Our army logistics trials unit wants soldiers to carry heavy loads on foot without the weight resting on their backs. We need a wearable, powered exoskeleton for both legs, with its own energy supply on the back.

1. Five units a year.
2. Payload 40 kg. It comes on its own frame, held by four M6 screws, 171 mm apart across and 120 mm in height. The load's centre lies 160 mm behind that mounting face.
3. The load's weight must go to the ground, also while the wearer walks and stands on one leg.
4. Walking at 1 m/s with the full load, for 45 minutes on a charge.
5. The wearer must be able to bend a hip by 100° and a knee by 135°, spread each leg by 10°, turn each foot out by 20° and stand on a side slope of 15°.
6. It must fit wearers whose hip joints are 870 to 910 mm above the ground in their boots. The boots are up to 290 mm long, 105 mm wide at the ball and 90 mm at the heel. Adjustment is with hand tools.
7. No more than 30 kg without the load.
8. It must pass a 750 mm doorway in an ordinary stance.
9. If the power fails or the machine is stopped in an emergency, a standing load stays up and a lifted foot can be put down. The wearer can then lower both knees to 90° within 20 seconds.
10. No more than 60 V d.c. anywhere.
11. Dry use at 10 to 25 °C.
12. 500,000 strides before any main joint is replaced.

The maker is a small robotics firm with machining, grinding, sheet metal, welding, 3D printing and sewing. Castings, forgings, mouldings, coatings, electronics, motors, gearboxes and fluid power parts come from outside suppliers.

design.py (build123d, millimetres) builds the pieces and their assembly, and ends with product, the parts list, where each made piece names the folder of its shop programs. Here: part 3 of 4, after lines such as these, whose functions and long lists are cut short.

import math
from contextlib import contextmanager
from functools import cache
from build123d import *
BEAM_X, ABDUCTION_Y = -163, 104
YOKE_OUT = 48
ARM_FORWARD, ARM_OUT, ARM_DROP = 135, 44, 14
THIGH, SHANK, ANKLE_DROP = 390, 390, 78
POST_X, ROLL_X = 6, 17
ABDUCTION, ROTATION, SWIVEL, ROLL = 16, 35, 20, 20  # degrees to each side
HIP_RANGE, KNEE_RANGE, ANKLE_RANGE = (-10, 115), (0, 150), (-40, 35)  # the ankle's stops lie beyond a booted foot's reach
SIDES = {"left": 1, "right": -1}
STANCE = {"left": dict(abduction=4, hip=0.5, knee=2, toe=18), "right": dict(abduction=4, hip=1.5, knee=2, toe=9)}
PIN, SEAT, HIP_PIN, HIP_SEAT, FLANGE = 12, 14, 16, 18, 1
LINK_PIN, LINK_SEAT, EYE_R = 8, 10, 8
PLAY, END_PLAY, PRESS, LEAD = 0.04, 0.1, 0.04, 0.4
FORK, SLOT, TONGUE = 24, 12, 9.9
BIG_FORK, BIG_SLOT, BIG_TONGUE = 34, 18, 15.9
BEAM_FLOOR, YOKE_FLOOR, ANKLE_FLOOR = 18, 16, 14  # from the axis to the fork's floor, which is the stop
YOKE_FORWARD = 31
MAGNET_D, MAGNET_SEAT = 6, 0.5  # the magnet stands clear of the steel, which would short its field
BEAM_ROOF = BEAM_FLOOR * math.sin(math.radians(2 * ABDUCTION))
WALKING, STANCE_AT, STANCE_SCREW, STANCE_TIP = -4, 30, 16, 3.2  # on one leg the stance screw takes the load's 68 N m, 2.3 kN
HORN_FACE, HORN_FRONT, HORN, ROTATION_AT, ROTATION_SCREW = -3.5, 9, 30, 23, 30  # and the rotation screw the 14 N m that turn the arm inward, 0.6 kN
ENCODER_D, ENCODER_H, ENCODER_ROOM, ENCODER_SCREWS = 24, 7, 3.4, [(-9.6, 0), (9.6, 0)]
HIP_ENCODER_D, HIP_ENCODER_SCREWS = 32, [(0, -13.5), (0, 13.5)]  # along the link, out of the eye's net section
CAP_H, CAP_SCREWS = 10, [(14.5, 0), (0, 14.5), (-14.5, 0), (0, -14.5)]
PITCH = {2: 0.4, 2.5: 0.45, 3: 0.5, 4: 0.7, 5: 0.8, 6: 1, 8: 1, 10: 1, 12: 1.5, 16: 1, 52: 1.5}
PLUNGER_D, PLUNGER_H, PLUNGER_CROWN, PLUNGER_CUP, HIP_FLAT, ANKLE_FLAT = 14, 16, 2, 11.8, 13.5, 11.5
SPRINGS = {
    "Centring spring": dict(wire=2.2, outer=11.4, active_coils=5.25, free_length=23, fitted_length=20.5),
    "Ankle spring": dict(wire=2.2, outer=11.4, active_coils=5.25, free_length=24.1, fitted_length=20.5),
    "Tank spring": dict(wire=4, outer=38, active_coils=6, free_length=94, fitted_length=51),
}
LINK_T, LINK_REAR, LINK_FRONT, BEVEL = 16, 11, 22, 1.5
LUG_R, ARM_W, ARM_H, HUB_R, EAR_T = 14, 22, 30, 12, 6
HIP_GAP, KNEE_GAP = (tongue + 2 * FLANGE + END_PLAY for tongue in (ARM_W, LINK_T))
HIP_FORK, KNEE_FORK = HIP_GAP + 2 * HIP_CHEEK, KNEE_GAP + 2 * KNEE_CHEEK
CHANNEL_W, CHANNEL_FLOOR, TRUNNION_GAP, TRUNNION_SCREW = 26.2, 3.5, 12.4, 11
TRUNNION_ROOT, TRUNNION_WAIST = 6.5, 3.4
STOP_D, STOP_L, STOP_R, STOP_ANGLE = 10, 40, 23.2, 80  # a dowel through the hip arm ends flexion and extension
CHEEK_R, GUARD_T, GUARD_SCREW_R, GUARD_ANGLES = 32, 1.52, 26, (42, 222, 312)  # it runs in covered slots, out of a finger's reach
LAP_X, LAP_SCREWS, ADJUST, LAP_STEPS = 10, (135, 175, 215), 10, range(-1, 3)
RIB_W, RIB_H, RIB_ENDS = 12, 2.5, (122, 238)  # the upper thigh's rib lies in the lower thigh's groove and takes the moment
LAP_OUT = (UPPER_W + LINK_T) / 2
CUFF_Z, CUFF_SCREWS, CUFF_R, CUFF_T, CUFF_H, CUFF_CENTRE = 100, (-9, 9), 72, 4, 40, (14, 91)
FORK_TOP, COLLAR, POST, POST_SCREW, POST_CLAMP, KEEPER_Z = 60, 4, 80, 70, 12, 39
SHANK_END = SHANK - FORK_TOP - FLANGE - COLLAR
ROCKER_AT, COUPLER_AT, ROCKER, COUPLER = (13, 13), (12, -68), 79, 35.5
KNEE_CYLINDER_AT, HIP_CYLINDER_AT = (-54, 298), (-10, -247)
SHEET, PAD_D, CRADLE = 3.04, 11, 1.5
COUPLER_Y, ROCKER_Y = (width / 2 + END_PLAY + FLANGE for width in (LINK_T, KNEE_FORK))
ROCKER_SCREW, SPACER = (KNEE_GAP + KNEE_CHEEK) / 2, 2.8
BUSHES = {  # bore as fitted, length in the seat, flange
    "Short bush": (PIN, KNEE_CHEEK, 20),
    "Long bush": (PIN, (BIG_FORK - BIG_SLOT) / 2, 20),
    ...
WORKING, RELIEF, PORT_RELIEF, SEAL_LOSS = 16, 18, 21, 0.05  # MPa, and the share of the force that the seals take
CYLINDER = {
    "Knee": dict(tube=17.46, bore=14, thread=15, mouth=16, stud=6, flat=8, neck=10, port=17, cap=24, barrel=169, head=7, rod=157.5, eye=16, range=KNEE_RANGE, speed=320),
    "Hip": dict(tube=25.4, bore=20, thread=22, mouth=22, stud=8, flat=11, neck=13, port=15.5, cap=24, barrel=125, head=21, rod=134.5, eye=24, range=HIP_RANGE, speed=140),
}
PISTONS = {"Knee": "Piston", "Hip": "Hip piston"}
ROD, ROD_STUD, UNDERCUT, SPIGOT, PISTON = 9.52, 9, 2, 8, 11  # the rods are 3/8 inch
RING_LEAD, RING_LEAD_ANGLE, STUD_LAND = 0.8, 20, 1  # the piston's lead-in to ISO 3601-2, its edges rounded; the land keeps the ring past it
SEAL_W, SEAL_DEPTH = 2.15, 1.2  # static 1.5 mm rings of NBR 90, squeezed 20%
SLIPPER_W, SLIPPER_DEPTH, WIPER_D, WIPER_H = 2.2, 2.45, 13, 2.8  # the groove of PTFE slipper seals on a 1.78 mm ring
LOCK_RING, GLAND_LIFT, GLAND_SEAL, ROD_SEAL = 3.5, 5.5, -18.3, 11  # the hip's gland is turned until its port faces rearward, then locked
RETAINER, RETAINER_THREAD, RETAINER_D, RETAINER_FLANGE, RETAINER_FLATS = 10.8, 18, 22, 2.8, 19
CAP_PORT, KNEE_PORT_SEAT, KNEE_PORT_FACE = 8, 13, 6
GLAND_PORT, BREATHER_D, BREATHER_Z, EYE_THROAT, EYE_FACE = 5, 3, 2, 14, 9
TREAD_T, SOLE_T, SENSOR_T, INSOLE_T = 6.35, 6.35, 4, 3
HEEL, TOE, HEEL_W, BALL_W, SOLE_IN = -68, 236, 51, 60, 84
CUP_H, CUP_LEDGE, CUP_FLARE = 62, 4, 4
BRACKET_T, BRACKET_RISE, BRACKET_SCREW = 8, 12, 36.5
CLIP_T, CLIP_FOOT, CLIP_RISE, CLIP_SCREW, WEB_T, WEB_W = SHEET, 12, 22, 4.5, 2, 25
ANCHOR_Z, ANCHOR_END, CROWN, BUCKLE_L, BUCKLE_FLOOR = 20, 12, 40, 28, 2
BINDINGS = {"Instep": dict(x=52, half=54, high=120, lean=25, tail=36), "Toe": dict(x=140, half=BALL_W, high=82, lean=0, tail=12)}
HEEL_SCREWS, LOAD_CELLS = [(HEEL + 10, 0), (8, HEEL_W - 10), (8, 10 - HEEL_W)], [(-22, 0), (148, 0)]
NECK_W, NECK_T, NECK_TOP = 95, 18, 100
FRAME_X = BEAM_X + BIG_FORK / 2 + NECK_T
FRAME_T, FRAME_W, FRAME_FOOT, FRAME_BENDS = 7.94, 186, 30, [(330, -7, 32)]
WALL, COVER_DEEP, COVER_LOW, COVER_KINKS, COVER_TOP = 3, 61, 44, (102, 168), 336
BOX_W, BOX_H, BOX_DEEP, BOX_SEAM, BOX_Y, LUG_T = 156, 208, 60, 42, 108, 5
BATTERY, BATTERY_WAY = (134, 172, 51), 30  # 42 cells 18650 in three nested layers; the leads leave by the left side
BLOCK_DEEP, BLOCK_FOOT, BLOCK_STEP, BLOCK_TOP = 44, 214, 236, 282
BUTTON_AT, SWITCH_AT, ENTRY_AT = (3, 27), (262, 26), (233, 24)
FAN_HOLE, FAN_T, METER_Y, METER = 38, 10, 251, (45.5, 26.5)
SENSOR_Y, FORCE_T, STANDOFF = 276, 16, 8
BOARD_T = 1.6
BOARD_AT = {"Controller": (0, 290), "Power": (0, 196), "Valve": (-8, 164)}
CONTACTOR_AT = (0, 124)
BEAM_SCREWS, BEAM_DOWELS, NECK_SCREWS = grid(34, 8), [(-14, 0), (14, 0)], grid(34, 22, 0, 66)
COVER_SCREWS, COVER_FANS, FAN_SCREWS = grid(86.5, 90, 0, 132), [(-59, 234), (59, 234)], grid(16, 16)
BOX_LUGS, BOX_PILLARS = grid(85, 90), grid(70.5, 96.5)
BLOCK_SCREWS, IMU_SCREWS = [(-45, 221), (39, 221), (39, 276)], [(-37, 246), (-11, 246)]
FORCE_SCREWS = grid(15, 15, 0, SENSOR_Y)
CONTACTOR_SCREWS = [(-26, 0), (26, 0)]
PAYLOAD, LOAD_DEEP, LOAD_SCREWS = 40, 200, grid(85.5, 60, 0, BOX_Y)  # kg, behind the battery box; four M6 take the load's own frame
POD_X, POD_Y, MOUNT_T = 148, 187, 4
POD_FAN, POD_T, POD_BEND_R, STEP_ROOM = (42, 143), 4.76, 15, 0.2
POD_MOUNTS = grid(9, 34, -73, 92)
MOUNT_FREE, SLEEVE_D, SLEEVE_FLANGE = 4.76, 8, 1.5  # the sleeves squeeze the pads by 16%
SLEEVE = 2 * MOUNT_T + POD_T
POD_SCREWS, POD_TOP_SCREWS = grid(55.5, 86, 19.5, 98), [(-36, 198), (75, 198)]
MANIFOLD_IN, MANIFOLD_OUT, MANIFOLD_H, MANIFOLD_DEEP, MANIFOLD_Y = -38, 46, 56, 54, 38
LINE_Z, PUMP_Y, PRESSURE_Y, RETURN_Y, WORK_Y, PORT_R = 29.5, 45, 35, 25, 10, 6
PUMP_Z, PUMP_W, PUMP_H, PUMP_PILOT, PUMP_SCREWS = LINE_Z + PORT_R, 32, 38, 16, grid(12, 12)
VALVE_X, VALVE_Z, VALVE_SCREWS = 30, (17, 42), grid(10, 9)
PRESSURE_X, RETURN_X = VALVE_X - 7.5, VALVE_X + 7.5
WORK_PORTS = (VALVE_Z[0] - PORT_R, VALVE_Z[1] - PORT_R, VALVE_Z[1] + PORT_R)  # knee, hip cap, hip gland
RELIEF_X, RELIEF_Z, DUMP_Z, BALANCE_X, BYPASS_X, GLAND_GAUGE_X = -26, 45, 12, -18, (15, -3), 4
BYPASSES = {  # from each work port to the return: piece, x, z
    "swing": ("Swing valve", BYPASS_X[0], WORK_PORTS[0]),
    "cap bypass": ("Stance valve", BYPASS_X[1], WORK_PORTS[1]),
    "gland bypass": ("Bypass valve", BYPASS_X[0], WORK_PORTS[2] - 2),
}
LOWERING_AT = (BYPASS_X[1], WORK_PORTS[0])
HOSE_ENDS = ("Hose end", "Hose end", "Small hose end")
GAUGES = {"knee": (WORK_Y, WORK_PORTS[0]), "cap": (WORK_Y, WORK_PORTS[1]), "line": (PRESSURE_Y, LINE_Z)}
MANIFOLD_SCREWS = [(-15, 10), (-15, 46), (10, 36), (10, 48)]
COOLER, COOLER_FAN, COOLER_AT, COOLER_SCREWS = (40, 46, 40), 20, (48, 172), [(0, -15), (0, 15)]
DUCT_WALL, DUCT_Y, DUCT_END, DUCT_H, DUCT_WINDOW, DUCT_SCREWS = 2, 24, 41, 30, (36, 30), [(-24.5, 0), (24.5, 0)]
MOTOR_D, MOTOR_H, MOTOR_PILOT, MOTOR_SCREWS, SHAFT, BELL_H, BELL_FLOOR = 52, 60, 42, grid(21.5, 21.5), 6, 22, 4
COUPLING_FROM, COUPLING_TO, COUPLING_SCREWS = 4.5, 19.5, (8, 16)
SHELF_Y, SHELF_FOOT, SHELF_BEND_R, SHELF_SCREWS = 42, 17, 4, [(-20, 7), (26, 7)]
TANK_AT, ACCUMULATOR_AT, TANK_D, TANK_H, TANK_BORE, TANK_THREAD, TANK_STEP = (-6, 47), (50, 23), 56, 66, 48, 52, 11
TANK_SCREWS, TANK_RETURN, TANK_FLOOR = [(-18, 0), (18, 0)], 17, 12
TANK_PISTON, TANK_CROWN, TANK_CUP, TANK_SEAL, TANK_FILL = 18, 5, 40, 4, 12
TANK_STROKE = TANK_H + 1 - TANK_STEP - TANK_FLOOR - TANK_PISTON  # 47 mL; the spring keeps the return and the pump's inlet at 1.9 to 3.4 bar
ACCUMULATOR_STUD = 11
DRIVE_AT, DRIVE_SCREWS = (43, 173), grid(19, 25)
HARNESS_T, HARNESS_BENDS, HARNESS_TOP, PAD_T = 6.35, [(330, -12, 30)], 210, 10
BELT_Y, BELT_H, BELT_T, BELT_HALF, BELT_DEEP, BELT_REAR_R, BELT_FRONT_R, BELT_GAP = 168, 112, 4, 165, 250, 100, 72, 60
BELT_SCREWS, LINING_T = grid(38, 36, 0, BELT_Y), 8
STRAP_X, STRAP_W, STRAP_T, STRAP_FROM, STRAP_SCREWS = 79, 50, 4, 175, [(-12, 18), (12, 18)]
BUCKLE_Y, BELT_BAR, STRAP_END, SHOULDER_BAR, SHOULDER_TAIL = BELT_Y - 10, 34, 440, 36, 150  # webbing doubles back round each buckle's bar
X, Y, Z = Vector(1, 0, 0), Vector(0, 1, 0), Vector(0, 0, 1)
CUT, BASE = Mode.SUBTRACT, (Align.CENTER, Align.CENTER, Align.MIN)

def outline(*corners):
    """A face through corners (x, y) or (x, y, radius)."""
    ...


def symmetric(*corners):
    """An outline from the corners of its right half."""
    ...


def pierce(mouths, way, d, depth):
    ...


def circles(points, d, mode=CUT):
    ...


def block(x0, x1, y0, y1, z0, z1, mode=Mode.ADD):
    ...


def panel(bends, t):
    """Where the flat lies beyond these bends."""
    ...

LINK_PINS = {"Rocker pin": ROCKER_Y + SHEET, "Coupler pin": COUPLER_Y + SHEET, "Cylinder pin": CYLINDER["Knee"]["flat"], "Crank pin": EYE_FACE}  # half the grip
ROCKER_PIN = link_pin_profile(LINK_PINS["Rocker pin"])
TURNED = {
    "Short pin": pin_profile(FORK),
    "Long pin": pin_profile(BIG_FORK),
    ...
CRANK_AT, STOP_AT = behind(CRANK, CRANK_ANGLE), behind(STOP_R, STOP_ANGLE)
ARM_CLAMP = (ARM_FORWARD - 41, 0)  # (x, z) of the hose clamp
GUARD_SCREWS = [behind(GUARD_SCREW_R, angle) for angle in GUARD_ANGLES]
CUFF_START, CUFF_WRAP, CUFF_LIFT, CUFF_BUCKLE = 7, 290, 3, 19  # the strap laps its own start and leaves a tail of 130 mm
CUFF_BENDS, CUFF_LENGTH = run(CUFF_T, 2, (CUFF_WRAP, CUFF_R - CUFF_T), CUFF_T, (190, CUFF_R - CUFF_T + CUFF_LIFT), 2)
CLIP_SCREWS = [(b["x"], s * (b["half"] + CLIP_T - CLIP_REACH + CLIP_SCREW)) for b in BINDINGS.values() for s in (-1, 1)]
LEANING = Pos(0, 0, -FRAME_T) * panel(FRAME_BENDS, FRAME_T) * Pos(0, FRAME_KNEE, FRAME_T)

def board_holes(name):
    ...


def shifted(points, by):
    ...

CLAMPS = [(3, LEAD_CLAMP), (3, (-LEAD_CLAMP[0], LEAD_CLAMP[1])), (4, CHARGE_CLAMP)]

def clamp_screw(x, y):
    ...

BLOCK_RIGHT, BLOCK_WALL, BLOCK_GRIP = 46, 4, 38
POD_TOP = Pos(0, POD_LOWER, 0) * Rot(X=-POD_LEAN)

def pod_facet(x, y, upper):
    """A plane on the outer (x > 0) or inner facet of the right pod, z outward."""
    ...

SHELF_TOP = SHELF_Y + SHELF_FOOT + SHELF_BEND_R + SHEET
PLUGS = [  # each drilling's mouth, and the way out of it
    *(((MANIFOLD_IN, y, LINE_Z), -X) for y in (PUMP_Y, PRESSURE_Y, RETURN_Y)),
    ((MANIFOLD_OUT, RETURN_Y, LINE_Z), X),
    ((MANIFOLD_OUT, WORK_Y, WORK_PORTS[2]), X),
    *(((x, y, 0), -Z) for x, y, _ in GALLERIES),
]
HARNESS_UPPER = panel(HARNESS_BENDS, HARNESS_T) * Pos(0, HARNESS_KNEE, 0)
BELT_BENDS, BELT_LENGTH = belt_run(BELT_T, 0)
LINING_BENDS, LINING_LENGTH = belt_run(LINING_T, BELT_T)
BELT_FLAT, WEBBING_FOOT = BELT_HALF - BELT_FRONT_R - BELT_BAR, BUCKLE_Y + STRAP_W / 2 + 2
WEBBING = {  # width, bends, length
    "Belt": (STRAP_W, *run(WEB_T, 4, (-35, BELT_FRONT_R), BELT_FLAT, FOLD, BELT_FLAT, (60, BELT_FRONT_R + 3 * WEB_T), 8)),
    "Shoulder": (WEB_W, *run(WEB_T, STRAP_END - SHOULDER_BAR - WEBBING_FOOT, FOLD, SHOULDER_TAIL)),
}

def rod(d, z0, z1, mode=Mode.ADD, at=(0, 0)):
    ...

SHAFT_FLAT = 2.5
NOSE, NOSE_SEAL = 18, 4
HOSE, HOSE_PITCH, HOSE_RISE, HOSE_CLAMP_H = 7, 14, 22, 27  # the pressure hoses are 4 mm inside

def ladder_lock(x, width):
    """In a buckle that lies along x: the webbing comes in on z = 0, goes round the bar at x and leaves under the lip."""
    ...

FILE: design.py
def make_belt_buckle():
    with BuildPart() as buckle:
        block(-BELT_BAR - 14, BELT_BAR + 14, -30, 30, -2, 11)
        fillet(buckle.edges().group_by(Axis.Z)[-1], 2)
        for s in (-1, 1):
            block(-10, 6, s * 22, s * 30, -2, 11, CUT)
            ladder_lock(s * BELT_BAR, STRAP_W)
    return buckle.part


def make_shoulder_buckle():
    with BuildPart() as buckle:
        block(-30, SHOULDER_BAR + 14, -17, 17, -2, 11)
        fillet(buckle.edges().group_by(Axis.Z)[-1], 2)
        block(-30, 0, -WEB_W / 2, WEB_W / 2, 0, STRAP_T, CUT)
        for s in (-1, 1):
            block(8, 20, s * 12, s * 17, -2, 11, CUT)
        ladder_lock(SHOULDER_BAR, WEB_W)
    return buckle.part


def make_cuff_buckle():
    lap = Vector(-CUFF_T, -CUFF_LIFT).rotate(Axis.Z, CUFF_START + CUFF_WRAP - CUFF_BUCKLE)
    with BuildPart() as buckle:
        with BuildSketch():
            add(symmetric((14, CUFF_R - 4), (14, CUFF_R + 10, 3)))
            circles([(0, 0)], 2 * CUFF_R)
        extrude(amount=CUFF_H / 2 + 3, both=True)
        with BuildSketch():
            circles([lap], 2 * (CUFF_R + CUFF_LIFT), Mode.ADD)
            circles([lap], 2 * (CUFF_R + CUFF_LIFT - CUFF_T))
        extrude(amount=CUFF_H / 2 + 0.5, both=True, mode=CUT)
        block(-3, 3, CUFF_R + 5, 2 * CUFF_R, -15, 15, CUT)
    return buckle.part


def make_binding_buckle():
    with BuildPart() as buckle:
        Box(WEB_W + 6, BUCKLE_L, 9, align=BASE)
        chamfer(buckle.edges().group_by(Axis.Z)[-1], 2)
        block(-WEB_W / 2 - 0.5, WEB_W / 2 + 0.5, -BUCKLE_L, BUCKLE_L, BUCKLE_FLOOR, BUCKLE_FLOOR + WEB_T, CUT)
        block(-10, 10, -3, 3, 3, 9, CUT)
    return buckle.part


BALANCE_HOSE, TIE_Y, TIE_X = 10, 57, -11


def make_cable_tie():
    def loop(out):
        h, low = BIG_FORK / 2 + out, -BIG_FORK / 2 - BALANCE_HOSE - 0.4 - out
        return Plane.XZ * outline((h, h, out), (-h, h, out), (-h, low, 5 + out), (TIE_X + 2, low, 5 + out), (h, -h, out))

    with BuildPart() as tie:
        extrude(loop(1.3), 2.4, both=True)
        block(-BIG_FORK / 2 - 6, -BIG_FORK / 2, -4, 4, -15, -7)
        extrude(loop(0), 5, both=True, mode=CUT)
    return tie.part


HOSE_TIE_AT = 0.88  # along the knee hose's first bend; it binds the burst sleeve


def make_hose_tie():
    r = HOSE / 2
    with BuildPart() as tie:
        with BuildSketch():
            Circle(r + 1.2)
            add(outline((0, r + 1.4), (-22, r + 1.4), (-22, r + 2.6), (0, r + 2.6)))
        extrude(amount=1.8, both=True)
        block(-2.5, 2.5, r - 0.5, r + 4, -3, 3)
        rod(HOSE, -3, 3, CUT)
    return tie.part


def make_charge_plug():
    with BuildPart() as plug:
        Box(18, 12, 26, align=BASE)
        chamfer(plug.edges().filter_by(Axis.Z), 1.5)
        block(-2.5, 2.5, 6, 8, 7, 20)
        rod(4, 0, 20, CUT)
    return plug.part


POLES, BATTERY_PLUG = 7.2, 44  # the pitch of an XT60 plug, and the length of a mated pair


def make_battery_plug():
    with BuildPart() as plug:
        Box(17, 9, BATTERY_PLUG, align=BASE)
        chamfer(plug.edges().filter_by(Axis.Z).group_by(Axis.X)[0], 2)
        for z in (0, BATTERY_PLUG - 12):
            pierce([(s * POLES / 2, 0, z) for s in (-1, 1)], Z, 4, 12)
    return plug.part


# ======== Where each copy lies, in the order of assembly
# Screws in metal, set screws, rod studs, caps and glands go in with medium thread locker.

PLACES, BODIES, JOINS, STANDARD = {}, {"back": []}, [], {}
JOINTS, STOPS, LOOPS, DRIVES, FOLLOWERS, COILS, CABLES, FLOWS = [], [], [], [], [], [], [], []
STEPS = [[]]
KINDS = {"ISO4762": "Cap screw", "ISO7380": "Button screw", "ISO10642": "Countersunk screw", "ISO4026": "Set screw", "ISO2338": "Dowel", "ISO7089": "Washer", "ISO4035": "Thin nut", "DIN6799": "Clip", "INSERT": "Insert", "ORING": "Seal", "MAGNET": "Magnet"}


def at(frame, point=(0, 0, 0), z=Z, x=None):
    z = Vector(z)
    return frame * Plane(point, x_dir=x or (X if abs(z.X) < 1e-9 else z.cross(Y)), z_dir=z).location


def spot(frame, point=(0, 0, 0)):
    return list((frame * Pos(*point)).position)


def heading(frame, way=Z):
    return list((frame * Pos(*way)).position - frame.position)


def fit(piece, places, body="back", way=Z, travel=60, join=None, path=None, in_place=None, along_with=False):
    """Puts copies on, all from the direction "way" of the first; join: (the other copy, how)."""
    kind, _, size = piece.partition(" ")
    if kind in KINDS:
        STANDARD[f"{KINDS[kind]} {size}"] = piece
        piece = f"{KINDS[kind]} {size}"
    places, names = places if isinstance(places, list) else [places], []
    for place in places:
        PLACES.setdefault(piece, []).append(place)
        names.append(f"{piece}-{len(PLACES[piece])}")
    BODIES.setdefault(body, []).extend(names)
    JOINS.extend([name, *join] for name in names if join)
    if along_with:
        STEPS[-1][-1]["put"] += names
    elif in_place:
        STEPS[-1].append({"put": names, "in_place": in_place})
    elif path:
        STEPS[-1].append({"put": names, "path": [heading(places[0], move) for move in path]})
    else:
        STEPS[-1].append({"put": names, **({"from": heading(places[0], way), "travel": travel} if STEPS[-1] else {})})
    return names[0]


@contextmanager
def group(name, frame, way=Z, travel=100):
    """What is built aside, then put on as one."""
    STEPS.append([])
    yield
    steps = STEPS.pop()
    STEPS[-1] += [{"group": name, "steps": steps}, {"put": ["@" + name], "from": heading(frame, way), "travel": travel}]


def screws(size, frame, points, z, body="back", way=Z, **more):
    """A pattern whose heads bear at z and face "way"."""
    return fit(size, [at(frame, (x, y, z), way) for x, y in points], body, **more)


def bushes(size, axis, slot, fork, body, mouth):
    """Pressed outward from inside the fork; mouth: the way that the fork opens, along the axis's x."""
    piece = f"{size} bush"
    for s in (-1, 1):
        fit(piece, at(axis, (0, 0, s * slot / 2), Z * s), body, join=(fork, "press"), path=[(0, 0, -BUSHES[piece][1] - LEAD), (60 * mouth, 0, 0)])


def pin(size, axis, body, screw_way, magnet=True):
    name = fit(f"{size} pin", axis, body)
    waist = (HIP_PIN if size == "Hip" else PIN) - 1
    fit("ISO4026 M4x5", at(axis, screw_way * (waist / 2 + 5), screw_way), body, travel=30)
    if magnet:
        fit("MAGNET 6x2", axis * Pos(0, 0, TURNED[f"{size} pin"][0][-1][1] - MAGNET_SEAT), body, join=(name, "glue"))


def link_pin(piece, axis, body):
    name = fit(piece, axis, body)  # unless a set screw locks it, it floats between its head and its clip
    fit("DIN6799 6", at(axis, (0, 0, -LINK_PINS[piece] - 0.12), -Z), body, -X, 30)
    return name


def encoder(face, body, piece="Encoder", holes=ENCODER_SCREWS):
    fit(piece, face, body)
    screws("ISO4762 M2x8", face, holes, ENCODER_H - 2, body)


def plunger_face(axis, flat, angle):
    """axis: on the joint, z into the pocket. A tongue that is turned so far lifts the plunger by its rim."""
    tilt = math.radians(abs(angle))
    return axis * Pos(0, 0, (flat + TURNED["Plunger"][0][0][0] / 2 * math.sin(tilt)) / math.cos(tilt))


def centring(joint, fork, seat_body, axis, face, travel, plunger, spring, tongue):
    """travel: how far the plunger's face lies from the axis at the centre and at the stop."""
    name, now = f"{joint} plunger", (face.position - axis.position).length
    JOINTS.append({"name": name, "type": "slide", "on": fork, "moves": name, "at": spot(face), "axis": heading(face), "range": [round(travel[0] - now, 2), round(travel[1] - now, 2)]})
    FOLLOWERS.append({"joint": name, "between": [plunger, tongue], "toward": -1})
    seat_spring(spring, seat_body, name, face * Pos(0, 0, PLUNGER_CROWN))


def seat_spring(spring, fixed, moving, foot):
    length = SPRINGS[spring.partition("-")[0]]["fitted_length"]
    COILS.append({"copy": spring, "from": [fixed, spot(foot, (0, 0, length))], "to": [moving, spot(foot)]})


def hinge(name, on, moves, frame, axis, limits=None, now=0, stop=None, after=None, **more):
    joint = {"name": name, "type": "hinge", "on": on, "moves": moves, "at": spot(frame), "axis": heading(frame, axis), **more}
    if limits:
        joint["range"] = [round(v - now, 2) for v in limits]
    if after:
        joint["after"] = after
    if stop:
        STOPS.extend({"joint": name, "at": v, "between": stop} for v in joint["range"])
    JOINTS.append(joint)


def cable(d, *legs, finish="black rubber"):
    """legs: (body, frame, corner, ...). The cable rounds each corner as widely as its neighbours allow."""
    corners = [(body, (frame * Pos(*p)).position) for body, frame, *points in legs for p in points]
    points, last = [p for _, p in corners], len(corners) - 1
    ways = [(b - a).normalized() for a, b in zip(points, points[1:])]
    turn = [0, *(math.tan(math.radians(a.get_angle(b)) / 2) for a, b in zip(ways, ways[1:])), 0]
    room = [(points[k + 1] - points[k]).length / max(turn[k] + turn[k + 1], 1e-6) for k in range(last)]
    through = [(corners[0][0], points[0], ways[0])]
    for k in range(1, last):
        reach = min(room[k - 1], room[k]) * turn[k]
        through += [(corners[k][0], points[k] - ways[k - 1] * reach, ways[k - 1]), (corners[k][0], points[k] + ways[k] * reach, ways[k])]
    through.append((corners[-1][0], points[-1], ways[-1]))
    through = [t for k, t in enumerate(through) if not k or (t[1] - through[k - 1][1]).length > 1]
    CABLES.append({"d": d, "finish": finish, "through": [[body, [round(v, 2) for v in p], [round(v, 4) for v in way]] for body, p, way in through]})


def twin(apart, *legs):
    """A red and a black wire, side by side along the direction "apart"."""
    for s, colour in ((1, "red"), (-1, "black")):
        cable(1.2, *[(body, Pos(apart * 0.9 * s) * frame, *points) for body, frame, *points in legs], finish=f"{colour} rubber")

def leg_frames(side, beam_z):
    """Each link's frame as the wearer stands; the ankle takes up what keeps the sole level."""
    s, pose, f = SIDES[side], STANCE[side], {}
    f["yoke"] = Pos(BEAM_X, s * ABDUCTION_Y, beam_z) * Rot(X=s * pose["abduction"])
    f["arm"] = f["yoke"] * Pos(YOKE_FORWARD, s * YOKE_OUT, 0)
    f["thigh"] = f["arm"] * Pos(ARM_FORWARD, s * ARM_OUT, -ARM_DROP) * Rot(Y=-pose["hip"])
    f["knee"] = f["thigh"] * Pos(0, s * LAP_OUT, -THIGH)
    f["shank"] = f["knee"] * Rot(Y=pose["knee"])
    f["swivel"] = f["shank"] * Pos(POST_X, 0, -SHANK) * Rot(Z=s * pose["toe"])
    up = heading(f["swivel"].inverse())
    f["flexed"], f["rolled"] = math.degrees(math.atan2(up[0], up[2])), -math.degrees(math.asin(up[1]))
    f["ankle"] = f["swivel"] * Rot(Y=f["flexed"])
    f["foot"] = f["ankle"] * Pos(ROLL_X, 0, -ANKLE_DROP) * Rot(X=f["rolled"])
    f["sole"] = f["foot"] * Pos(-ROLL_X, -s * SOLE_IN, -BRACKET_RISE - BRACKET_T)
    return f


BEAM_Z = SOLE_T + TREAD_T - min(leg_frames(side, 0)["sole"].position.Z for side in SIDES)
LEGS = {side: leg_frames(side, BEAM_Z) for side in SIDES}
BEAM = Pos(BEAM_X, 0, BEAM_Z)
BACK = Plane((FRAME_X, 0, BEAM_Z), x_dir=-Y, z_dir=-X).location
UPPER = BACK * LEANING
LOAD_AT = spot(UPPER, (0, BOX_Y, BOX_DEEP + LOAD_DEEP / 2))
HARNESS = BACK * Pos(0, 0, -FRAME_T - FORCE_T - HARNESS_T)
PODS = {side: BACK * Pos(-s * POD_X, POD_Y, -FRAME_T - MOUNT_T) for side, s in SIDES.items()}


def fit_fan(face):
    inside = face * Pos(0, 0, -WALL)
    fit("Fan frame", inside, way=-Z, travel=90)
    fit("Fan motor", inside, along_with=True)
    fit("Fan impeller", inside, along_with=True)
    screws("ISO10642 M3x10", face, FAN_SCREWS, 0)  # they form their own thread in the frame's plain holes


def fit_board(name, frame):
    screws("Standoff", frame, board_holes(name), 0)
    fit(f"{name} board", frame * Pos(0, 0, STANDOFF))
    screws("ISO7380 M3x6", frame, board_holes(name), STANDOFF + BOARD_T)


def fit_pack():
    neck = fit("Neck", BACK)
    screws("ISO2338 8x18", BACK, BEAM_DOWELS, NECK_T - 9, join=(neck, "press"))
    fit("Hip beam", BEAM, way=-X)
    screws("ISO4762 M6x40", BACK, BEAM_SCREWS, NECK_T + BIG_FORK - 7)
    fit("Back frame", BACK * Pos(0, 0, -FRAME_T), way=-Z)
    screws("ISO4762 M6x20", BACK, NECK_SCREWS, -FRAME_T, way=-Z)
    fit("Force sensor", BACK * Pos(0, SENSOR_Y, -FRAME_T - FORCE_T), way=-Z)
    screws("ISO7380 M5x14", BACK, FORCE_SCREWS, 0)
    for name in ("Controller", "Power"):
        fit_board(name, BACK * Pos(*BOARD_AT[name]))
    fit("Contactor", BACK * Pos(*CONTACTOR_AT))
    screws("ISO7380 M4x8", BACK * Pos(*CONTACTOR_AT), CONTACTOR_SCREWS, 3)
    for d, (x, y) in CLAMPS:
        fit(f"Lead clamp {d}", at(BACK, (x, y, 0), x=X * -x))
    screws("ISO7380 M3x6", BACK, [clamp_screw(*p) for _, p in CLAMPS], 2)
    box = UPPER * Pos(0, BOX_Y)
    with group("battery box", box):
        fit("Battery box", box)
        battery = fit("Battery", box * Pos(0, 0, WALL))
        fit("Battery pad", box * Pos(0, 0, WALL + BATTERY[2]), join=(battery, "glue"))
        with group("battery lid", box):
            lid = fit("Battery lid", box)
            screws("INSERT M3x6", box, BOX_PILLARS, BOX_SEAM, way=-Z, join=(lid, "press"))
        screws("ISO4762 M3x12", box, BOX_PILLARS, BOX_SEAM - 8, way=-Z)
    screws("ISO7380 M4x10", box, BOX_LUGS, LUG_T, travel=80)
    fit("Attitude sensor", UPPER * Pos((IMU_SCREWS[0][0] + IMU_SCREWS[1][0]) / 2, IMU_SCREWS[0][1]))
    screws("ISO7380 M3x10", UPPER, IMU_SCREWS, 3)
    with group("top block", UPPER):
        fit("Top block", UPPER)
        fit("Stop button", at(UPPER, (BUTTON_AT[0], BLOCK_TOP, BUTTON_AT[1]), Y))
        fit("Main switch", at(UPPER, (BLOCK_RIGHT, *SWITCH_AT), X))
        fit("Cable gland", at(UPPER, (BLOCK_RIGHT, *ENTRY_AT), X))
    screws("ISO4762 M4x45", UPPER, BLOCK_SCREWS, BLOCK_GRIP)


def fit_centre_cover():
    """It goes on once the pods and legs are plugged in; the battery's plug, outside it, is joined last."""
    with group("centre cover", BACK):
        cover = fit("Centre cover", BACK)
        screws("INSERT M3x6", BACK, COVER_SCREWS, 0, way=-Z, join=(cover, "press"))  # all inserts are knurled and set hot
        for x, y in COVER_FANS:
            fit_fan(BACK * Pos(x, y, COVER_DEEP))
        fit("Voltmeter", BACK * Pos(0, METER_Y, COVER_DEEP), join=(cover, "snap"))
    screws("ISO4762 M3x14", BACK, COVER_SCREWS, -FRAME_T, way=-Z)


def fit_power_unit(side):
    hand, base, top, rear = -SIDES[side], PODS[side] * Pos(0, MANIFOLD_Y, 0), MANIFOLD_H, MANIFOLD_DEEP

    def port(x, y, z, way, along=None):
        return at(base, (hand * x, y, z), way, along)

    with group(f"{side} power unit", base):
        manifold = fit(f"{side.title()} manifold", base)
        pressed = (manifold, "press")
        # Plugs and check valve slip in, and their ball or pin then expands their serrated sleeve into the bore
        for face in (-X, X, -Z):
            fit("Line plug", [port(*mouth, (hand * out.X, 0, out.Z)) for mouth, out in PLUGS if out == face], join=pressed)
        fit("Check valve", port(0, top, LINE_Z, Y), join=pressed)
        for piece, z in (("Relief valve", RELIEF_Z), ("Bypass valve", DUMP_Z)):
            fit(piece, port(RELIEF_X, top, z, Y))
        for piece, z in zip(HOSE_ENDS, WORK_PORTS):
            fit(piece, port(VALVE_X, 0, z, -Y))
        fit("Balance hose end", port(BALANCE_X, 0, LINE_Z, -Y))
        for piece, x, z in (*BYPASSES.values(), ("Lowering valve", *LOWERING_AT)):
            fit(piece, port(x, 0, z, -Y))
        fit("Pressure sensor", [port(MANIFOLD_OUT, y, z, X * hand) for y, z in GAUGES.values()])
        fit("Pressure sensor", port(GLAND_GAUGE_X, WORK_Y, rear, Z))
        fit("Filling coupling", port(BYPASS_X[1], RETURN_Y, rear, Z))  # the circuit is evacuated and filled here, with every valve open
        fit("Return elbow", port(MANIFOLD_OUT, RETURN_Y, VALVE_Z[0], X * hand, Y))
        fit("Tank elbow", port(0, PUMP_Y, rear, Z, Y))
        fit("Hip elbow", port(RELIEF_X, PUMP_Y, rear, Z, Y))
        for z in VALVE_Z:
            fit("Servo valve", port(VALVE_X, top, z, Y))
            screws("ISO4762 M3x25", port(VALVE_X, top, z, Y), VALVE_SCREWS, 20)
        pump, rotor = port(0, top, PUMP_Z, Y), f"{side} pump rotor"
        bell = pump * Pos(0, 0, PUMP_H)
        flange = bell * Pos(0, 0, BELL_H)
        fit("Pump", pump)
        fit("Pump shaft", pump, rotor, along_with=True)
        fit("Bell housing", bell)
        screws("ISO4762 M3x50", bell, PUMP_SCREWS, BELL_FLOOR, travel=80)
        fit("Coupling", bell, rotor)
        motor = [fit("Motor", flange), fit("Motor rotor", flange, rotor, along_with=True)]
        screws("ISO4762 M3x12", flange, MOTOR_SCREWS, 5, travel=80)
        fit("ISO4026 M3x4", [at(bell, (0, -SHAFT_FLAT - 4, z), -Y) for z in COUPLING_SCREWS], rotor)
        fit("Pressure filter", port(RELIEF_X, top, LINE_Z, Y), path=[(0, 0, NOSE + 2), (-hand * 40, 0, 0)])
    screws("ISO7380 M5x12", base, [(hand * x, y) for x, y in MANIFOLD_SCREWS], -POD_T, way=-Z)
    passages = [
        (10 * PORT_RELIEF, (0, PUMP_Y, LINE_Z), (PRESSURE_X, top - 1, VALVE_Z[1]), 2),
        (4, (RETURN_X, top - 1, VALVE_Z[1]), (MANIFOLD_OUT - 5, RETURN_Y, VALVE_Z[0]), 3),
        (4, (0, PUMP_Y, rear - 7), (0, top - 1, PUMP_Z + PORT_R), 4),
    ]
    FLOWS.extend({"of": "oil", "bar": bar, "in": spot(port(*start, Y)), "out": spot(port(*end, Y)), "bore": bore} for bar, start, end, bore in passages)
    hinge(f"{side} pump", "back", rotor, bell, Z)
    DRIVES.append({"joint": f"{side} pump", "by": motor, "rated": 0.55, "peak": 1.7, "speed": 45000})


def fit_tank(side, tank):
    name, floating = f"{side} tank level", tank * Pos(0, 0, TANK_FLOOR + TANK_FILL)
    barrel = fit("Tank", tank)
    screws("ISO7380 M4x8", tank, TANK_SCREWS, -SHEET, way=-Z)
    fit("Suction nipple", at(tank, z=-Z))
    fit("Return nipple", at(tank, (0, TANK_RETURN, 0), -Z))
    with group(f"{side} tank piston", tank):
        piston = fit("Tank piston", floating, name)
        fit("ORING 44x2", floating * Pos(0, 0, TANK_SEAL), name, -Z, 20)
    spring = fit("Tank spring", floating * Pos(0, 0, TANK_CROWN))
    lid = fit("Tank lid", tank * Pos(0, 0, TANK_H))  # it is started under a press, against 260 N of the spring
    ends = [-TANK_FILL, TANK_STROKE - TANK_FILL]
    JOINTS.append({"name": name, "type": "slide", "on": "back", "moves": name, "at": spot(floating), "axis": heading(tank), "range": ends, "holds_by": "load"})
    STOPS.extend({"joint": name, "at": end, "between": [piston, other]} for end, other in zip(ends, (barrel, lid)))
    seat_spring(spring, "back", name, floating * Pos(0, 0, TANK_CROWN))


def fit_pod(side):
    hand, pod = -SIDES[side], PODS[side]
    top = pod * POD_TOP

    def own(points):
        return [(hand * x, y) for x, y in points]

    with group(f"{side} pod", pod, X * hand, 150):
        plate = fit(f"{side.title()} pod plate", pod * Pos(0, 0, -POD_T))
        for z, way in ((0, Z), (-POD_T, -Z)):
            screws("Pod mount", pod, own([(x + 9, y) for x, y in POD_MOUNTS[::2]]), z, way=way, join=(plate, "glue"))
        cooler = pod * Pos(*own([COOLER_AT])[0])
        fit("Oil cooler", cooler)
        screws("ISO7380 M3x10", cooler, COOLER_SCREWS, -POD_T, way=-Z)
        duct = top * Pos(hand * COOLER_AT[0], 0)
        fit("Air duct", duct, way=Z + Y / 2)
        screws("ISO7380 M3x6", duct * Pos(0, DUCT_Y), DUCT_SCREWS, DUCT_WALL)
        fit_power_unit(side)
        fit_board("Valve", top * Pos(*own([BOARD_AT["Valve"]])[0]))
        with group(f"{side} shelf", top):
            fit(f"{side.title()} shelf", top * Pos(0, SHELF_Y))
            tank, accumulator = (at(top, (hand * x, SHELF_TOP, z), Y, Z * hand) for x, z in (TANK_AT, ACCUMULATOR_AT))
            fit_tank(side, tank)
            fit("Accumulator", accumulator)
            fit("ISO4035 M10x1", at(accumulator, (0, 0, -SHEET), -Z))
            fit("Hip elbow", at(accumulator, (0, 0, -ACCUMULATOR_STUD), -Z, -Y))
        screws("ISO7089 M4", top * Pos(0, SHELF_Y), own(SHELF_SCREWS), SHEET, travel=90)
        screws("ISO7380 M4x8", top * Pos(0, SHELF_Y), own(SHELF_SCREWS), SHEET + 0.8, travel=90)
        drive = top * Pos(*own([DRIVE_AT])[0])
        fit("Servo drive", drive)
        screws("ISO7380 M3x6", drive, DRIVE_SCREWS, 3)
        with group(f"{side} pod cover", pod * Rot(X=-6), Z, 120):
            cover = fit(f"{side.title()} pod cover", top)
            screws("INSERT M3x6", pod, own(POD_SCREWS), 0, way=-Z, join=(cover, "press"))
            screws("INSERT M3x6", top, own(POD_TOP_SCREWS), 0, way=-Z, join=(cover, "press"))
            fit_fan(pod_fan(side))
        screws("ISO7380 M3x10", pod, own(POD_SCREWS), -POD_T, way=-Z)
        screws("ISO7380 M3x10", top, own(POD_TOP_SCREWS), -POD_T, way=-Z)
    fit("Mount sleeve", [pod * Pos(x, y, MOUNT_T - SLEEVE) for x, y in own(POD_MOUNTS)], way=-Z)
    screws("ISO7380 M5x20", pod, own(POD_MOUNTS), MOUNT_T - SLEEVE - SLEEVE_FLANGE, way=-Z)


def pod_fan(side):
    facet, hand = pod_facet(*POD_FAN, True), -SIDES[side]
    return at(PODS[side] * POD_TOP, *(Vector(hand * v.X, v.Y, v.Z) for v in (facet.origin, facet.z_dir, facet.x_dir)))


def cylinder_pins(joint, angle):
    """The barrel's and the rod's pin in the thigh, from the joint's axis, when the joint is flexed so far."""
    if joint == "Hip":
        return flat_point(HIP_CYLINDER_AT), flat_point(CRANK_AT).rotate(Axis.Y, angle)
    pivot = flat_point(ROCKER_AT)
    span = flat_point(COUPLER_AT).rotate(Axis.Y, angle) - pivot
    swing = math.acos((ROCKER**2 + span.length**2 - COUPLER**2) / (2 * ROCKER * span.length))
    return flat_point(KNEE_CYLINDER_AT), pivot + span.normalized().rotate(Axis.Y, math.degrees(swing)) * ROCKER


def stroke(side, joint, angle):
    """How far the rod runs out from the standing pose to flex the joint to this angle."""
    now, then = (cylinder_pins(joint, a) for a in (STANCE[side][joint.lower()], angle))
    return round((then[1] - then[0]).length - (now[1] - now[0]).length, 2)


def flex(side, **angles):
    return {f"{side} {joint} stroke": stroke(side, joint.title(), angle) for joint, angle in angles.items()}


def fit_cylinder(side, joint, frame, across):
    size, name, pulls = CYLINDER[joint], f"{side} {joint.lower()}", joint == "Hip"
    base, tip = cylinder_pins(joint, STANCE[side][joint.lower()])
    along, length = (tip - base).normalized(), (tip - base).length
    axis, barrel, ram = at(frame, base, along, across.cross(along)), f"{name} barrel", f"{name} rod"
    mouth = axis * Pos(0, 0, size["cap"] + size["barrel"] + GLAND_LIFT * pulls) * Rot(Z=90)
    shoulder = axis * Pos(0, 0, length - size["eye"] - size["rod"])
    with group(f"{name} cylinder", frame, -X):
        tube = fit(f"{joint} barrel", axis * Pos(0, 0, size["cap"]), barrel)
        with group(f"{name} cap", axis, -Z, 30):
            cap = fit(f"{joint} cap", axis, barrel)
            fit(f"ORING {size['thread'] - 2.5}x1.5", axis * Pos(0, 0, size["cap"] + SEAL_W / 2), barrel, travel=20)
            if pulls:
                fit("Eye bush", at(axis, z=Y), barrel, join=(cap, "press"))
        with group(f"{name} piston", axis, Z, 200):
            fit(f"{joint} rod", shoulder, ram)
            fit(f"ORING {size['stud'] - 1.5}x1", shoulder * Pos(0, 0, -STUD_LAND - UNDERCUT / 2), ram, -Z, 20)
            piston = fit(PISTONS[joint], shoulder * Pos(0, 0, -PISTON), ram, -Z, 20)
            fit(f"{PISTONS[joint]} seal", shoulder * Pos(0, 0, -PISTON / 2), ram, -Z, 20)
        with group(f"{name} gland", axis, Z, 200):
            gland = fit(f"{joint} gland", mouth, barrel)
            if pulls:
                fit("Lock ring", mouth * Pos(0, 0, -GLAND_LIFT), barrel, -Z, 20)
                fit(f"ORING {size['bore'] - 2.5}x1.5", mouth * Pos(0, 0, GLAND_SEAL + SEAL_W / 2), barrel, -Z, 20)
                fit("Rod seal", mouth * Pos(0, 0, ROD_SEAL + SLIPPER_W / 2), barrel, travel=20)
                gland = fit("Seal retainer", mouth * Pos(0, 0, ROD_SEAL + SLIPPER_W), barrel, travel=20)
            else:
                fit("Breather", at(mouth, (size["flat"], 0, BREATHER_Z), X), barrel, join=(gland, "glue"))
            top = ROD_SEAL + SLIPPER_W + RETAINER if pulls else size["head"]
            fit("Wiper", mouth * Pos(0, 0, top - WIPER_H), barrel, travel=20, join=(gland, "press"))
        eye = fit(f"{joint} eye", axis * Pos(0, 0, length), ram, travel=20)
        if not pulls:
            fit("Eye bush", at(axis, (0, 0, length), Y), ram, join=(eye, "press"))
    hinge(f"{name} trunnion", f"{side} thigh", barrel, axis, Y)
    JOINTS.append({"name": f"{name} stroke", "type": "slide", "on": barrel, "moves": ram, "at": spot(mouth), "axis": heading(axis), "range": sorted(stroke(side, joint, a) for a in size["range"])})
    area = (1 - SEAL_LOSS) * math.pi * (size["bore"] ** 2 - pulls * ROD**2) / 4  # the hip is rated by its weaker pull; the knee only pushes
    DRIVES.append({"joint": f"{name} stroke", "by": [tube, piston], "rated": round(WORKING * area, -1), "peak": round(RELIEF * area, -1), "speed": size["speed"]})
    port = Vector(0, 0, size["port"]) + (-X if pulls else Y) * 3
    FLOWS.append({"of": "oil", "bar": 10 * PORT_RELIEF, "in": spot(axis, port), "out": spot(axis, (0, 0, size["cap"] + SPIGOT + 0.5)), "bore": 2})
    return axis


def flat_point(point):
    return Vector(point[0], 0, point[1])


def seen_from(frame, other, point):
    return (frame.inverse() * other * Pos(flat_point(point))).position


def stance_tip(angle):
    """How far up the yoke the stance screw's tip stands when its rim meets the anvil at this abduction."""
    rim = STANCE_AT - math.copysign(STANCE_TIP / 2, angle)
    return (BEAM_ROOF + rim * math.sin(math.radians(angle))) / math.cos(math.radians(angle))


def stance_turn(angle):
    return round(360 * (stance_tip(angle) - stance_tip(WALKING)) / PITCH[6])


def fit_hip(side):
    s, f = SIDES[side], LEGS[side]
    yoke, arm, thigh = (f"{side} {link}" for link in ("yoke", "arm", "thigh"))
    crossing = flex("right" if side == "left" else "left", hip=70) | flex(side, knee=90)  # how a leg gets past the other

    pivot = at(BEAM, (0, s * ABDUCTION_Y, 0), -X, Y * s)
    fit("Stance anvil", BEAM * Pos(0, s * (ABDUCTION_Y - STANCE_AT), BEAM_ROOF), way=-Z, join=("Hip beam-1", "glue"))
    bushes("Long", pivot, BIG_SLOT, "Hip beam-1", "back", 1)
    fork = fit(f"{side.title()} hip yoke", f["yoke"], yoke, Y * s)
    pin("Long", at(f["yoke"], z=-X, x=Z), yoke, X)
    # The stance screw is set to the wearer's walking angle; backed out, it frees the whole inward range.
    setting, head, free = f"{side} stance screw", at(f["yoke"], (0, -s * STANCE_AT, stance_tip(WALKING) - STANCE_SCREW), -Z), stance_turn(-ABDUCTION - 1)
    fit("Stance screw", head, setting, travel=30)
    JOINTS.append({"name": setting, "type": "screw", "on": yoke, "moves": setting, "at": spot(head), "axis": heading(head, -Z), "pitch": PITCH[6], "range": [-360 * (STANCE_SCREW + 1), stance_turn(STANCE[side]["abduction"])], "comes_out": True})
    encoder(pivot * Pos(0, 0, BIG_FORK / 2), "back")
    fit("Pivot cap", pivot * Pos(0, 0, BIG_FORK / 2))
    screws("ISO4762 M2.5x16", pivot, CAP_SCREWS, BIG_FORK / 2 + CAP_H)
    hinge(f"{side} abduction", "back", yoke, f["yoke"], X * s, (-ABDUCTION, ABDUCTION), STANCE[side]["abduction"], [fork, "Hip beam-1"], crossing | {setting: free}, holds_by="hand")  # it follows the wearer's thigh

    axis = at(f["arm"], z=Z * s)
    bushes("Long", axis, BIG_SLOT, fork, yoke, 1)
    pocket = at(f["arm"], z=-X)
    face = plunger_face(pocket, HIP_FLAT, 0)
    spring = fit("Centring spring", face * Pos(0, 0, PLUNGER_CROWN), yoke, -Z)
    plunger = fit("Plunger", face, f"{side} rotation plunger", -Z)
    hub = f["arm"] * Pos(ARM_FORWARD, s * ARM_OUT, -ARM_DROP)
    with group(f"{side} hip arm", f["arm"], X):
        tongue = fit(f"{side.title()} hip arm", f["arm"], arm)
        crank = at(hub, flat_point(CRANK_AT), Y * s)
        fit("Crank bush", crank, arm, join=(tongue, "press"))
    pin("Long", f["arm"], arm, Y * s)
    encoder(f["arm"] * Pos(0, 0, BIG_FORK / 2), yoke)
    # The rotation screw is set so that the hub stays off the wearer's hip; backed out, it too frees the whole inward range.
    setting, head = f"{side} rotation screw", at(f["arm"], (HORN_FACE - ROTATION_SCREW, -s * ROTATION_AT, 0), -X)
    fit("Rotation screw", head, setting, travel=45)
    JOINTS.append({"name": setting, "type": "screw", "on": yoke, "moves": setting, "at": spot(head), "axis": heading(head, -Z), "pitch": PITCH[6], "range": [-360 * (YOKE_FORWARD + 6), 0], "comes_out": True})
    free = -360 * math.floor(YOKE_FORWARD + HORN_FACE - BIG_TONGUE / 2)
    hinge(f"{side} rotation", yoke, arm, f["arm"], Z * s, (-ROTATION, ROTATION), 0, [tongue, fork], crossing | {setting: free})  # the wearer turns it, the plunger centres it
    centring(f"{side} rotation", yoke, yoke, pocket, face, (HIP_FLAT, YOKE_FLOOR), plunger, spring, tongue)

    axis, base = at(f["thigh"], z=Y * s), flat_point(HIP_CYLINDER_AT)
    with group(f"{side} upper thigh", f["thigh"], X):
        upper = fit("Upper thigh", f["thigh"], thigh)
        bushes("Hip", axis, HIP_GAP, upper, thigh, 1)
    pin("Hip", at(hub, z=Y * s), arm, X)
    dowel = fit(f"ISO2338 {STOP_D}x{STOP_L}", at(hub, flat_point(STOP_AT) - Y * s * STOP_L / 2, Y * s), arm, join=(tongue, "press"))
    cheeks = at(f["thigh"], z=-Y)
    for way in (-1, 1):
        fit("Stop cover", cheeks * Pos(0, 0, way * (HIP_FORK + GUARD_T) / 2 - GUARD_T / 2), thigh, Z * way, 20)
        screws("ISO7380 M3x6", cheeks, GUARD_SCREWS, way * (HIP_FORK / 2 + GUARD_T), thigh, Z * way)
    encoder(axis * Pos(0, 0, HIP_FORK / 2), thigh, "Hip encoder", HIP_ENCODER_SCREWS)
    hinge(f"{side} hip", arm, thigh, f["thigh"], -Y, HIP_RANGE, STANCE[side]["hip"], [dowel, upper])
    ram = f["hip barrel"] = fit_cylinder(side, "Hip", f["thigh"], Y)
    fit("Trunnion pin", at(f["thigh"], base, Y * -s), thigh)
    fit("ISO4026 M3x4", at(f["thigh"], base + Vector(0, TRUNNION_SCREW, -TRUNNION_ROOT / 2 - 4), -Z), thigh)
    link_pin("Crank pin", crank, f"{side} hip rod")
    size = CYLINDER["Hip"]
    for piece, z, turn in (("Cap elbow", size["port"], 0), ("Hip elbow", size["cap"] + size["barrel"] + GLAND_LIFT + GLAND_PORT, 35)):
        f[piece] = at(ram, (-size["flat"], 0, z), -X, Z.rotate(Axis.X, -s * turn))
        fit(piece, f[piece], f"{side} hip barrel")
    clamp = at(f["arm"], flat_point(ARM_CLAMP) + Y * s * (ARM_OUT + ARM_W / 2), Y * s, Z)
    fit("Hose clamp", clamp, arm)
    fit("ISO4762 M4x35", clamp * Pos(0, 0, HOSE_CLAMP_H), arm)
    LOOPS.append({"between": [f"{side} hip rod", arm], "at": spot(crank), "axis": heading(crank)})


def fit_link(piece, place, length, body):
    with group(f"{piece.lower()} {len(PLACES.get(piece, ())) + 1}", place, travel=60):
        plate = fit(piece, place, body)
        fit("Link bush", [place, place * Pos(length, 0)], body, -Z, 20, join=(plate, "press"))


def fit_knee(side):
    s, f = SIDES[side], LEGS[side]
    thigh, shank, rocker, coupler = (f"{side} {link}" for link in ("thigh", "shank", "rocker", "coupler"))
    knee, out = f["knee"], Y * s
    pivot, toe = flat_point(ROCKER_AT), seen_from(knee, f["shank"], COUPLER_AT)
    top, shared = cylinder_pins("Knee", STANCE[side]["knee"])

    with group(f"{side} lower thigh", knee, out):
        lower = fit("Lower thigh", knee, thigh)
        bushes("Short", at(knee, z=out), KNEE_GAP, lower, thigh, -1)
        fit("Ear bush", at(knee, top, out), thigh, join=(lower, "press"))
    fit("ISO7380 M6x25", [at(knee, (LAP_X, s * (LINK_T / 2 - RIB_H), THIGH - z), out) for z in LAP_SCREWS], thigh)
    post = f["shank"] * Pos(POST_X, 0, -SHANK_END - COLLAR)
    with group(f"{side} shank", f["shank"], -Z):
        link = fit("Shank", f["shank"], shank)
        fit("Eye bush", at(knee, toe, out), shank, join=(link, "press"))
        fit("Shank post", post, shank, -Z, 100)
        fit("ISO7380 M5x25", at(post, (LUG_R, 0, COLLAR + POST_SCREW), X), shank)
        fit("ISO4026 M5x8", at(post, (-(PIN - PLAY) / 2 - 8, 0, COLLAR + POST_CLAMP), -X), shank)
    pin("Knee", at(f["shank"], z=out), shank, -X, magnet=False)
    hinge(f"{side} knee", thigh, shank, knee, Y, KNEE_RANGE, STANCE[side]["knee"])

    ram = fit_cylinder(side, "Knee", knee, out)
    link_pin("Cylinder pin", at(knee, top, out), f"{side} knee barrel")
    f["fitting"] = at(knee, seen_from(knee, ram, (0, CYLINDER["Knee"]["port"])) + out * KNEE_PORT_FACE, out, X.rotate(Axis.Y, -28))
    fit("Knee fitting", f["fitting"], f"{side} knee barrel")
    fit("Stop pad", at(knee, pivot, -Y), thigh, path=[(0, CRADLE + 1, 0), (30, 0, 0)])
    for way in (out, -out):
        fit("ISO7089 M8", at(knee, shared + way * (SLOT / 2 + 0.3), way), rocker)
        fit_link("Coupler", at(knee, toe + way * COUPLER_Y, way, shared - toe), COUPLER, coupler)
        fit("Link spacer", at(knee, shared + way * (COUPLER_Y + SHEET + END_PLAY), way), rocker)
        fit_link("Rocker", at(knee, pivot + way * ROCKER_Y, way, shared - pivot), ROCKER, rocker)
    for piece, point, body in (("Coupler pin", toe, coupler), ("Rocker pin", shared, rocker), ("Rocker pin", pivot, thigh)):
        name = link_pin(piece, at(knee, point, out), body)
    fit("ISO4026 M3x4", at(knee, pivot + Vector((LINK_PIN - PLAY) / 2 + 4, ROCKER_SCREW, 0), X), thigh)
    f["knee encoder"] = at(knee, pivot + out * (ROCKER_Y + SHEET), out, shared - pivot)
    fit("MAGNET 6x2", at(knee, pivot + out * (ROCKER_PIN[-1][1] - MAGNET_SEAT), out), thigh, join=(name, "glue"))
    encoder(f["knee encoder"], rocker)
    hinge(f"{side} rocker", thigh, rocker, knee * Pos(pivot), Y)
    hinge(f"{side} coupler", rocker, coupler, knee * Pos(shared), Y)
    LOOPS.append({"between": [coupler, shank], "at": spot(knee, toe), "axis": heading(knee, Y)})
    LOOPS.append({"between": [f"{side} knee rod", rocker], "at": spot(knee, shared), "axis": heading(knee, Y)})

    cuff = knee * Pos(0, -s * LINK_T / 2, CUFF_Z) * Rot(X=90 + 90 * s)
    shell = fit("Cuff shell", cuff, thigh, Y)
    fit("ISO4762 M4x20", [at(cuff, (LAP_X, 10, z), Y) for z in CUFF_SCREWS], thigh)
    ring = cuff * Pos(*CUFF_CENTRE) * Rot(Y=180)
    buckle = fit("Cuff buckle", ring * Rot(Z=CUFF_BUCKLE), thigh, Y, 20)  # sewn to the strap's first turn, it grips the tail
    strap = fit("Cuff strap", at(ring, z=-Y, x=Z) * Rot(X=CUFF_START) * Pos(0, -CUFF_BENDS[0][0], -CUFF_R), thigh, join=(shell, "sew"), in_place="threaded")
    JOINS.append([buckle, strap, "sew"])


def fit_foot(side):
    s, f = SIDES[side], LEGS[side]
    shank, swivel, ankle, foot = (f"{side} {link}" for link in ("shank", "swivel", "ankle link", "foot"))
    axis, sole, in_the_air = at(f["swivel"], z=Y * s), f["sole"], flex(side, hip=70, knee=70)
    pitch, roll = f["swivel"], f["ankle"] * Pos(ROLL_X, 0, -ANKLE_DROP)
    face = plunger_face(pitch, ANKLE_FLAT, f["flexed"])
    with group(f"{side} ankle fork", f["swivel"], -Z):
        fork = fit("Ankle fork", f["swivel"], swivel)
        bushes("Short", axis, SLOT, fork, swivel, 1)
        plunger = fit("Plunger", face, f"{side} ankle plunger")
        spring = fit("Ankle spring", face * Pos(0, 0, PLUNGER_CROWN), swivel)  # it seats on the end of the shank's post
        fit("Swivel bush", at(f["swivel"], (0, 0, FORK_TOP), -Z), swivel, -Z, join=(fork, "press"))
    keeper = fit("Keeper pin", at(f["swivel"], (0, -s * FORK / 2, KEEPER_Z), Y * s), swivel, join=(fork, "press"))  # it is 4.3 when free and holds by its own spring
    hinge(f"{side} ankle rotation", shank, swivel, f["swivel"] * Pos(0, 0, FORK_TOP - 8), Z * s, (-SWIVEL, SWIVEL), STANCE[side]["toe"], [keeper, f"Shank post-{len(PLACES['Shank post'])}"], in_the_air)

    with group(f"{side} ankle link", f["ankle"], -Z):
        link = fit("Ankle link", f["ankle"], ankle)
        bushes("Long", at(roll, z=X, x=-Z), BIG_SLOT, link, ankle, 1)
    pin("Short", at(f["ankle"], z=Y * s), ankle, -X)
    encoder(axis * Pos(0, 0, FORK / 2), swivel)
    hinge(f"{side} ankle", swivel, ankle, f["swivel"], Y, ANKLE_RANGE, f["flexed"], [link, fork], in_the_air, holds_by="hand")  # it follows the wearer's foot
    centring(f"{side} ankle", swivel, shank, pitch, face, (ANKLE_FLAT, ANKLE_FLOOR), plunger, spring, link)

    face = plunger_face(roll, ANKLE_FLAT, f["rolled"])
    spring = fit("Ankle spring", face * Pos(0, 0, PLUNGER_CROWN), ankle, -Z)
    plunger = fit("Plunger", face, f"{side} ankle roll plunger", -Z)

    def layer(top, thickness):
        return sole * Pos(0, 0, top - thickness) if s > 0 else sole * Pos(0, 0, top) * Rot(X=180)

    with group(f"{side} foot", sole, -Z, 150):
        plate = fit("Sole plate", layer(0, SOLE_T), foot)
        tread = fit("Tread", layer(-SOLE_T, TREAD_T), foot, Z * -s, join=(plate, "glue"))
        fit("Toe pad", layer(0, SOLE_T), foot, Z * s, join=(tread, "glue"))
        bracket = fit("Foot bracket", f["foot"] * Rot(Z=90 - 90 * s), foot)
        screws("ISO4762 M5x14", f["foot"], [(-BRACKET_SCREW, 0), (BRACKET_SCREW, 0)], -BRACKET_RISE, foot)
        screws("Load cell", sole, LOAD_CELLS, 0, foot, join=(plate, "glue"))
        middle = fit("Sensor layer", layer(SENSOR_T, SENSOR_T), foot, Z * s, join=(plate, "glue"))
        fit("Insole", sole * Pos(0, 0, SENSOR_T), foot, join=(middle, "glue"))
        fit("Heel cup", sole, foot)
        screws("ISO10642 M4x10", sole, HEEL_SCREWS, CUP_LEDGE, foot, travel=80)
        for x, y in CLIP_SCREWS:
            fit("Strap clip", sole * Pos(x, y) * Rot(Z=0 if y > 0 else 180) * Pos(0, -CLIP_SCREW), foot)
        screws("ISO7380 M4x8", sole, CLIP_SCREWS, CLIP_T, foot)
        for name in BINDINGS:
            fit_binding(side, name)
    pin("Long", at(f["foot"], z=X, x=Y * s), foot, X, magnet=False)
    hinge(f"{side} ankle roll", ankle, foot, f["foot"], X, (-ROLL, ROLL), f["rolled"], [bracket, link], in_the_air)
    centring(f"{side} ankle roll", ankle, ankle, roll, face, (ANKLE_FLAT, ANKLE_FLOOR), plunger, spring, bracket)


def fit_binding(side, name):
    size, sole, foot = BINDINGS[name], LEGS[side]["sole"], f"{side} foot"
    anchors = sole * Pos(size["x"], 0, ANCHOR_Z)
    leaning = anchors * Rot(Y=size["lean"])

    def foot_of(s):
        return at(leaning, (0, s * size["half"], -ANCHOR_END), Y * -s, X * s)

    def anchor(s):
        fit("Strap plate", at(anchors, (0, s * (size["half"] - WEB_T), 0), Y * -s), foot, travel=20)
        fit("ISO7380 M5x8", at(anchors, (0, s * (size["half"] + CLIP_T), 0), Y * s), foot, travel=12)

    with group(f"{side} {name.lower()} tab", leaning):
        tab = fit(f"{name} tab", foot_of(SIDES[side]), foot)
        fit("Binding buckle", leaning * Pos(0, 0, size["high"] - ANCHOR_Z), foot, join=(tab, "sew"))
    anchor(SIDES[side])
    fit(f"{name} strap", foot_of(-SIDES[side]), foot, in_place="threaded")  # the buckle's cam grips it wherever it is drawn to
    anchor(-SIDES[side])

def fit_harness():
    plate = fit("Harness plate", HARNESS, way=-Z)
    screws("ISO7380 M5x14", HARNESS, FORCE_SCREWS, 0, way=-Z)
    fit("Back pad", HARNESS * Pos(0, 0, -PAD_T), way=-Z, join=(plate, "glue"))
    rear = panel(BELT_BENDS[:2], BELT_T) * Pos(0, BELT_LENGTH / 2, 0)
    belt = fit("Waist belt", at(HARNESS, (0, BELT_Y, 0), -Z, Y) * rear.inverse(), way=-Z)
    screws("ISO7089 M4", HARNESS, BELT_SCREWS, -BELT_T, way=-Z)
    screws("ISO7380 M4x10", HARNESS, BELT_SCREWS, -BELT_T - 0.8, way=-Z)
    rear = panel(LINING_BENDS[:2], LINING_T) * Pos(0, LINING_LENGTH / 2, 0)
    fit("Belt pad", at(HARNESS, (0, BELT_Y, -BELT_T), -Z, Y) * rear.inverse(), way=-X, travel=BELT_H + 5, join=(belt, "glue"))
    fit("Belt buckle", at(HARNESS, (0, BUCKLE_Y, -BELT_DEEP), -Z))
    bends = WEBBING["Belt"][1]
    for s in (-1, 1):
        fold = panel(bends[:1], WEB_T) * Pos(0, bends[1][0], 0)
        fit("Belt webbing", at(HARNESS, (s * BELT_BAR, BUCKLE_Y, -BELT_DEEP), -Z, Y * -s) * fold.inverse(), join=(belt, "sew"), in_place="threaded")
        place = HARNESS * HARNESS_UPPER * Pos(s * STRAP_X, STRAP_FROM, -STRAP_T)
        strap = fit("Shoulder strap", place, way=-Z)
        screws("ISO7089 M4", place, STRAP_SCREWS, 0, way=-Z)
        screws("ISO7380 M4x10", place, STRAP_SCREWS, -0.8, way=-Z)
        fit("Shoulder buckle", at(HARNESS, (s * STRAP_X, STRAP_END, -BELT_DEEP), -Z, -Y), join=(strap, "sew"))
        fit("Shoulder webbing", at(HARNESS, (s * STRAP_X, WEBBING_FOOT, -BELT_DEEP), -Z, -X), join=(belt, "sew"), in_place="threaded")
    fit("Cable tie", [BEAM * Pos(0, s * TIE_Y, 0) for s in (-1, 1)], join=("Hip beam-1", "tie"), in_place="tied")


# ======== Hoses and cables

VALVE_ROWS = [  # y, pitch, sockets
    (16, 10, ["knee", "cap", "gland", "line"]),
    (23, 8, ["dump", *BYPASSES]),
    (30, 7, ["fan", "cooler", "knee valve", "hip valve"]),
]
SOCKETS = {  # on each board
    "Controller": {"left pod": (-52, -2), "right pod": (52, -2), "left leg": (-44, -26), "right leg": (46, -26), "power": (19, -26), "force": (-14, -26), "top block": (40, 25)},
    "Power": {"battery": (-50, -26), "contactor": (0, -18), "left drive": (28, -26), "right drive": (50, -26), "coil": (14, 6), "controller": (19, 40), "left fan": (-50, 6), "right fan": (50, 6), "meter": (-12, 6), "charge": (-63, -2)},
    "Valve": {"bus": (-8, 9), "drive": (9, 9), **{name: (pitch * (k - (len(row) - 1) / 2), y) for y, pitch, row in VALVE_ROWS for k, name in enumerate(row)}},
}
HOSE_BIGHT = -30  # x on the hip arm where its two hoses turn up to the pod; full adduction draws 37 mm out of this bight
BATTERY_PLUG_AT = (-97, 66, 34.5)
CHARGE_PLUG = at(BACK, (191, 80, 58), (0.25, -1, 0))


def socket(name, plug, z=STANDOFF + BOARD_T):
    return (*shifted([SOCKETS[name][plug]], BOARD_AT[name])[0], z)


def rising(name, plug, z):
    return socket(name, plug), socket(name, plug, z)
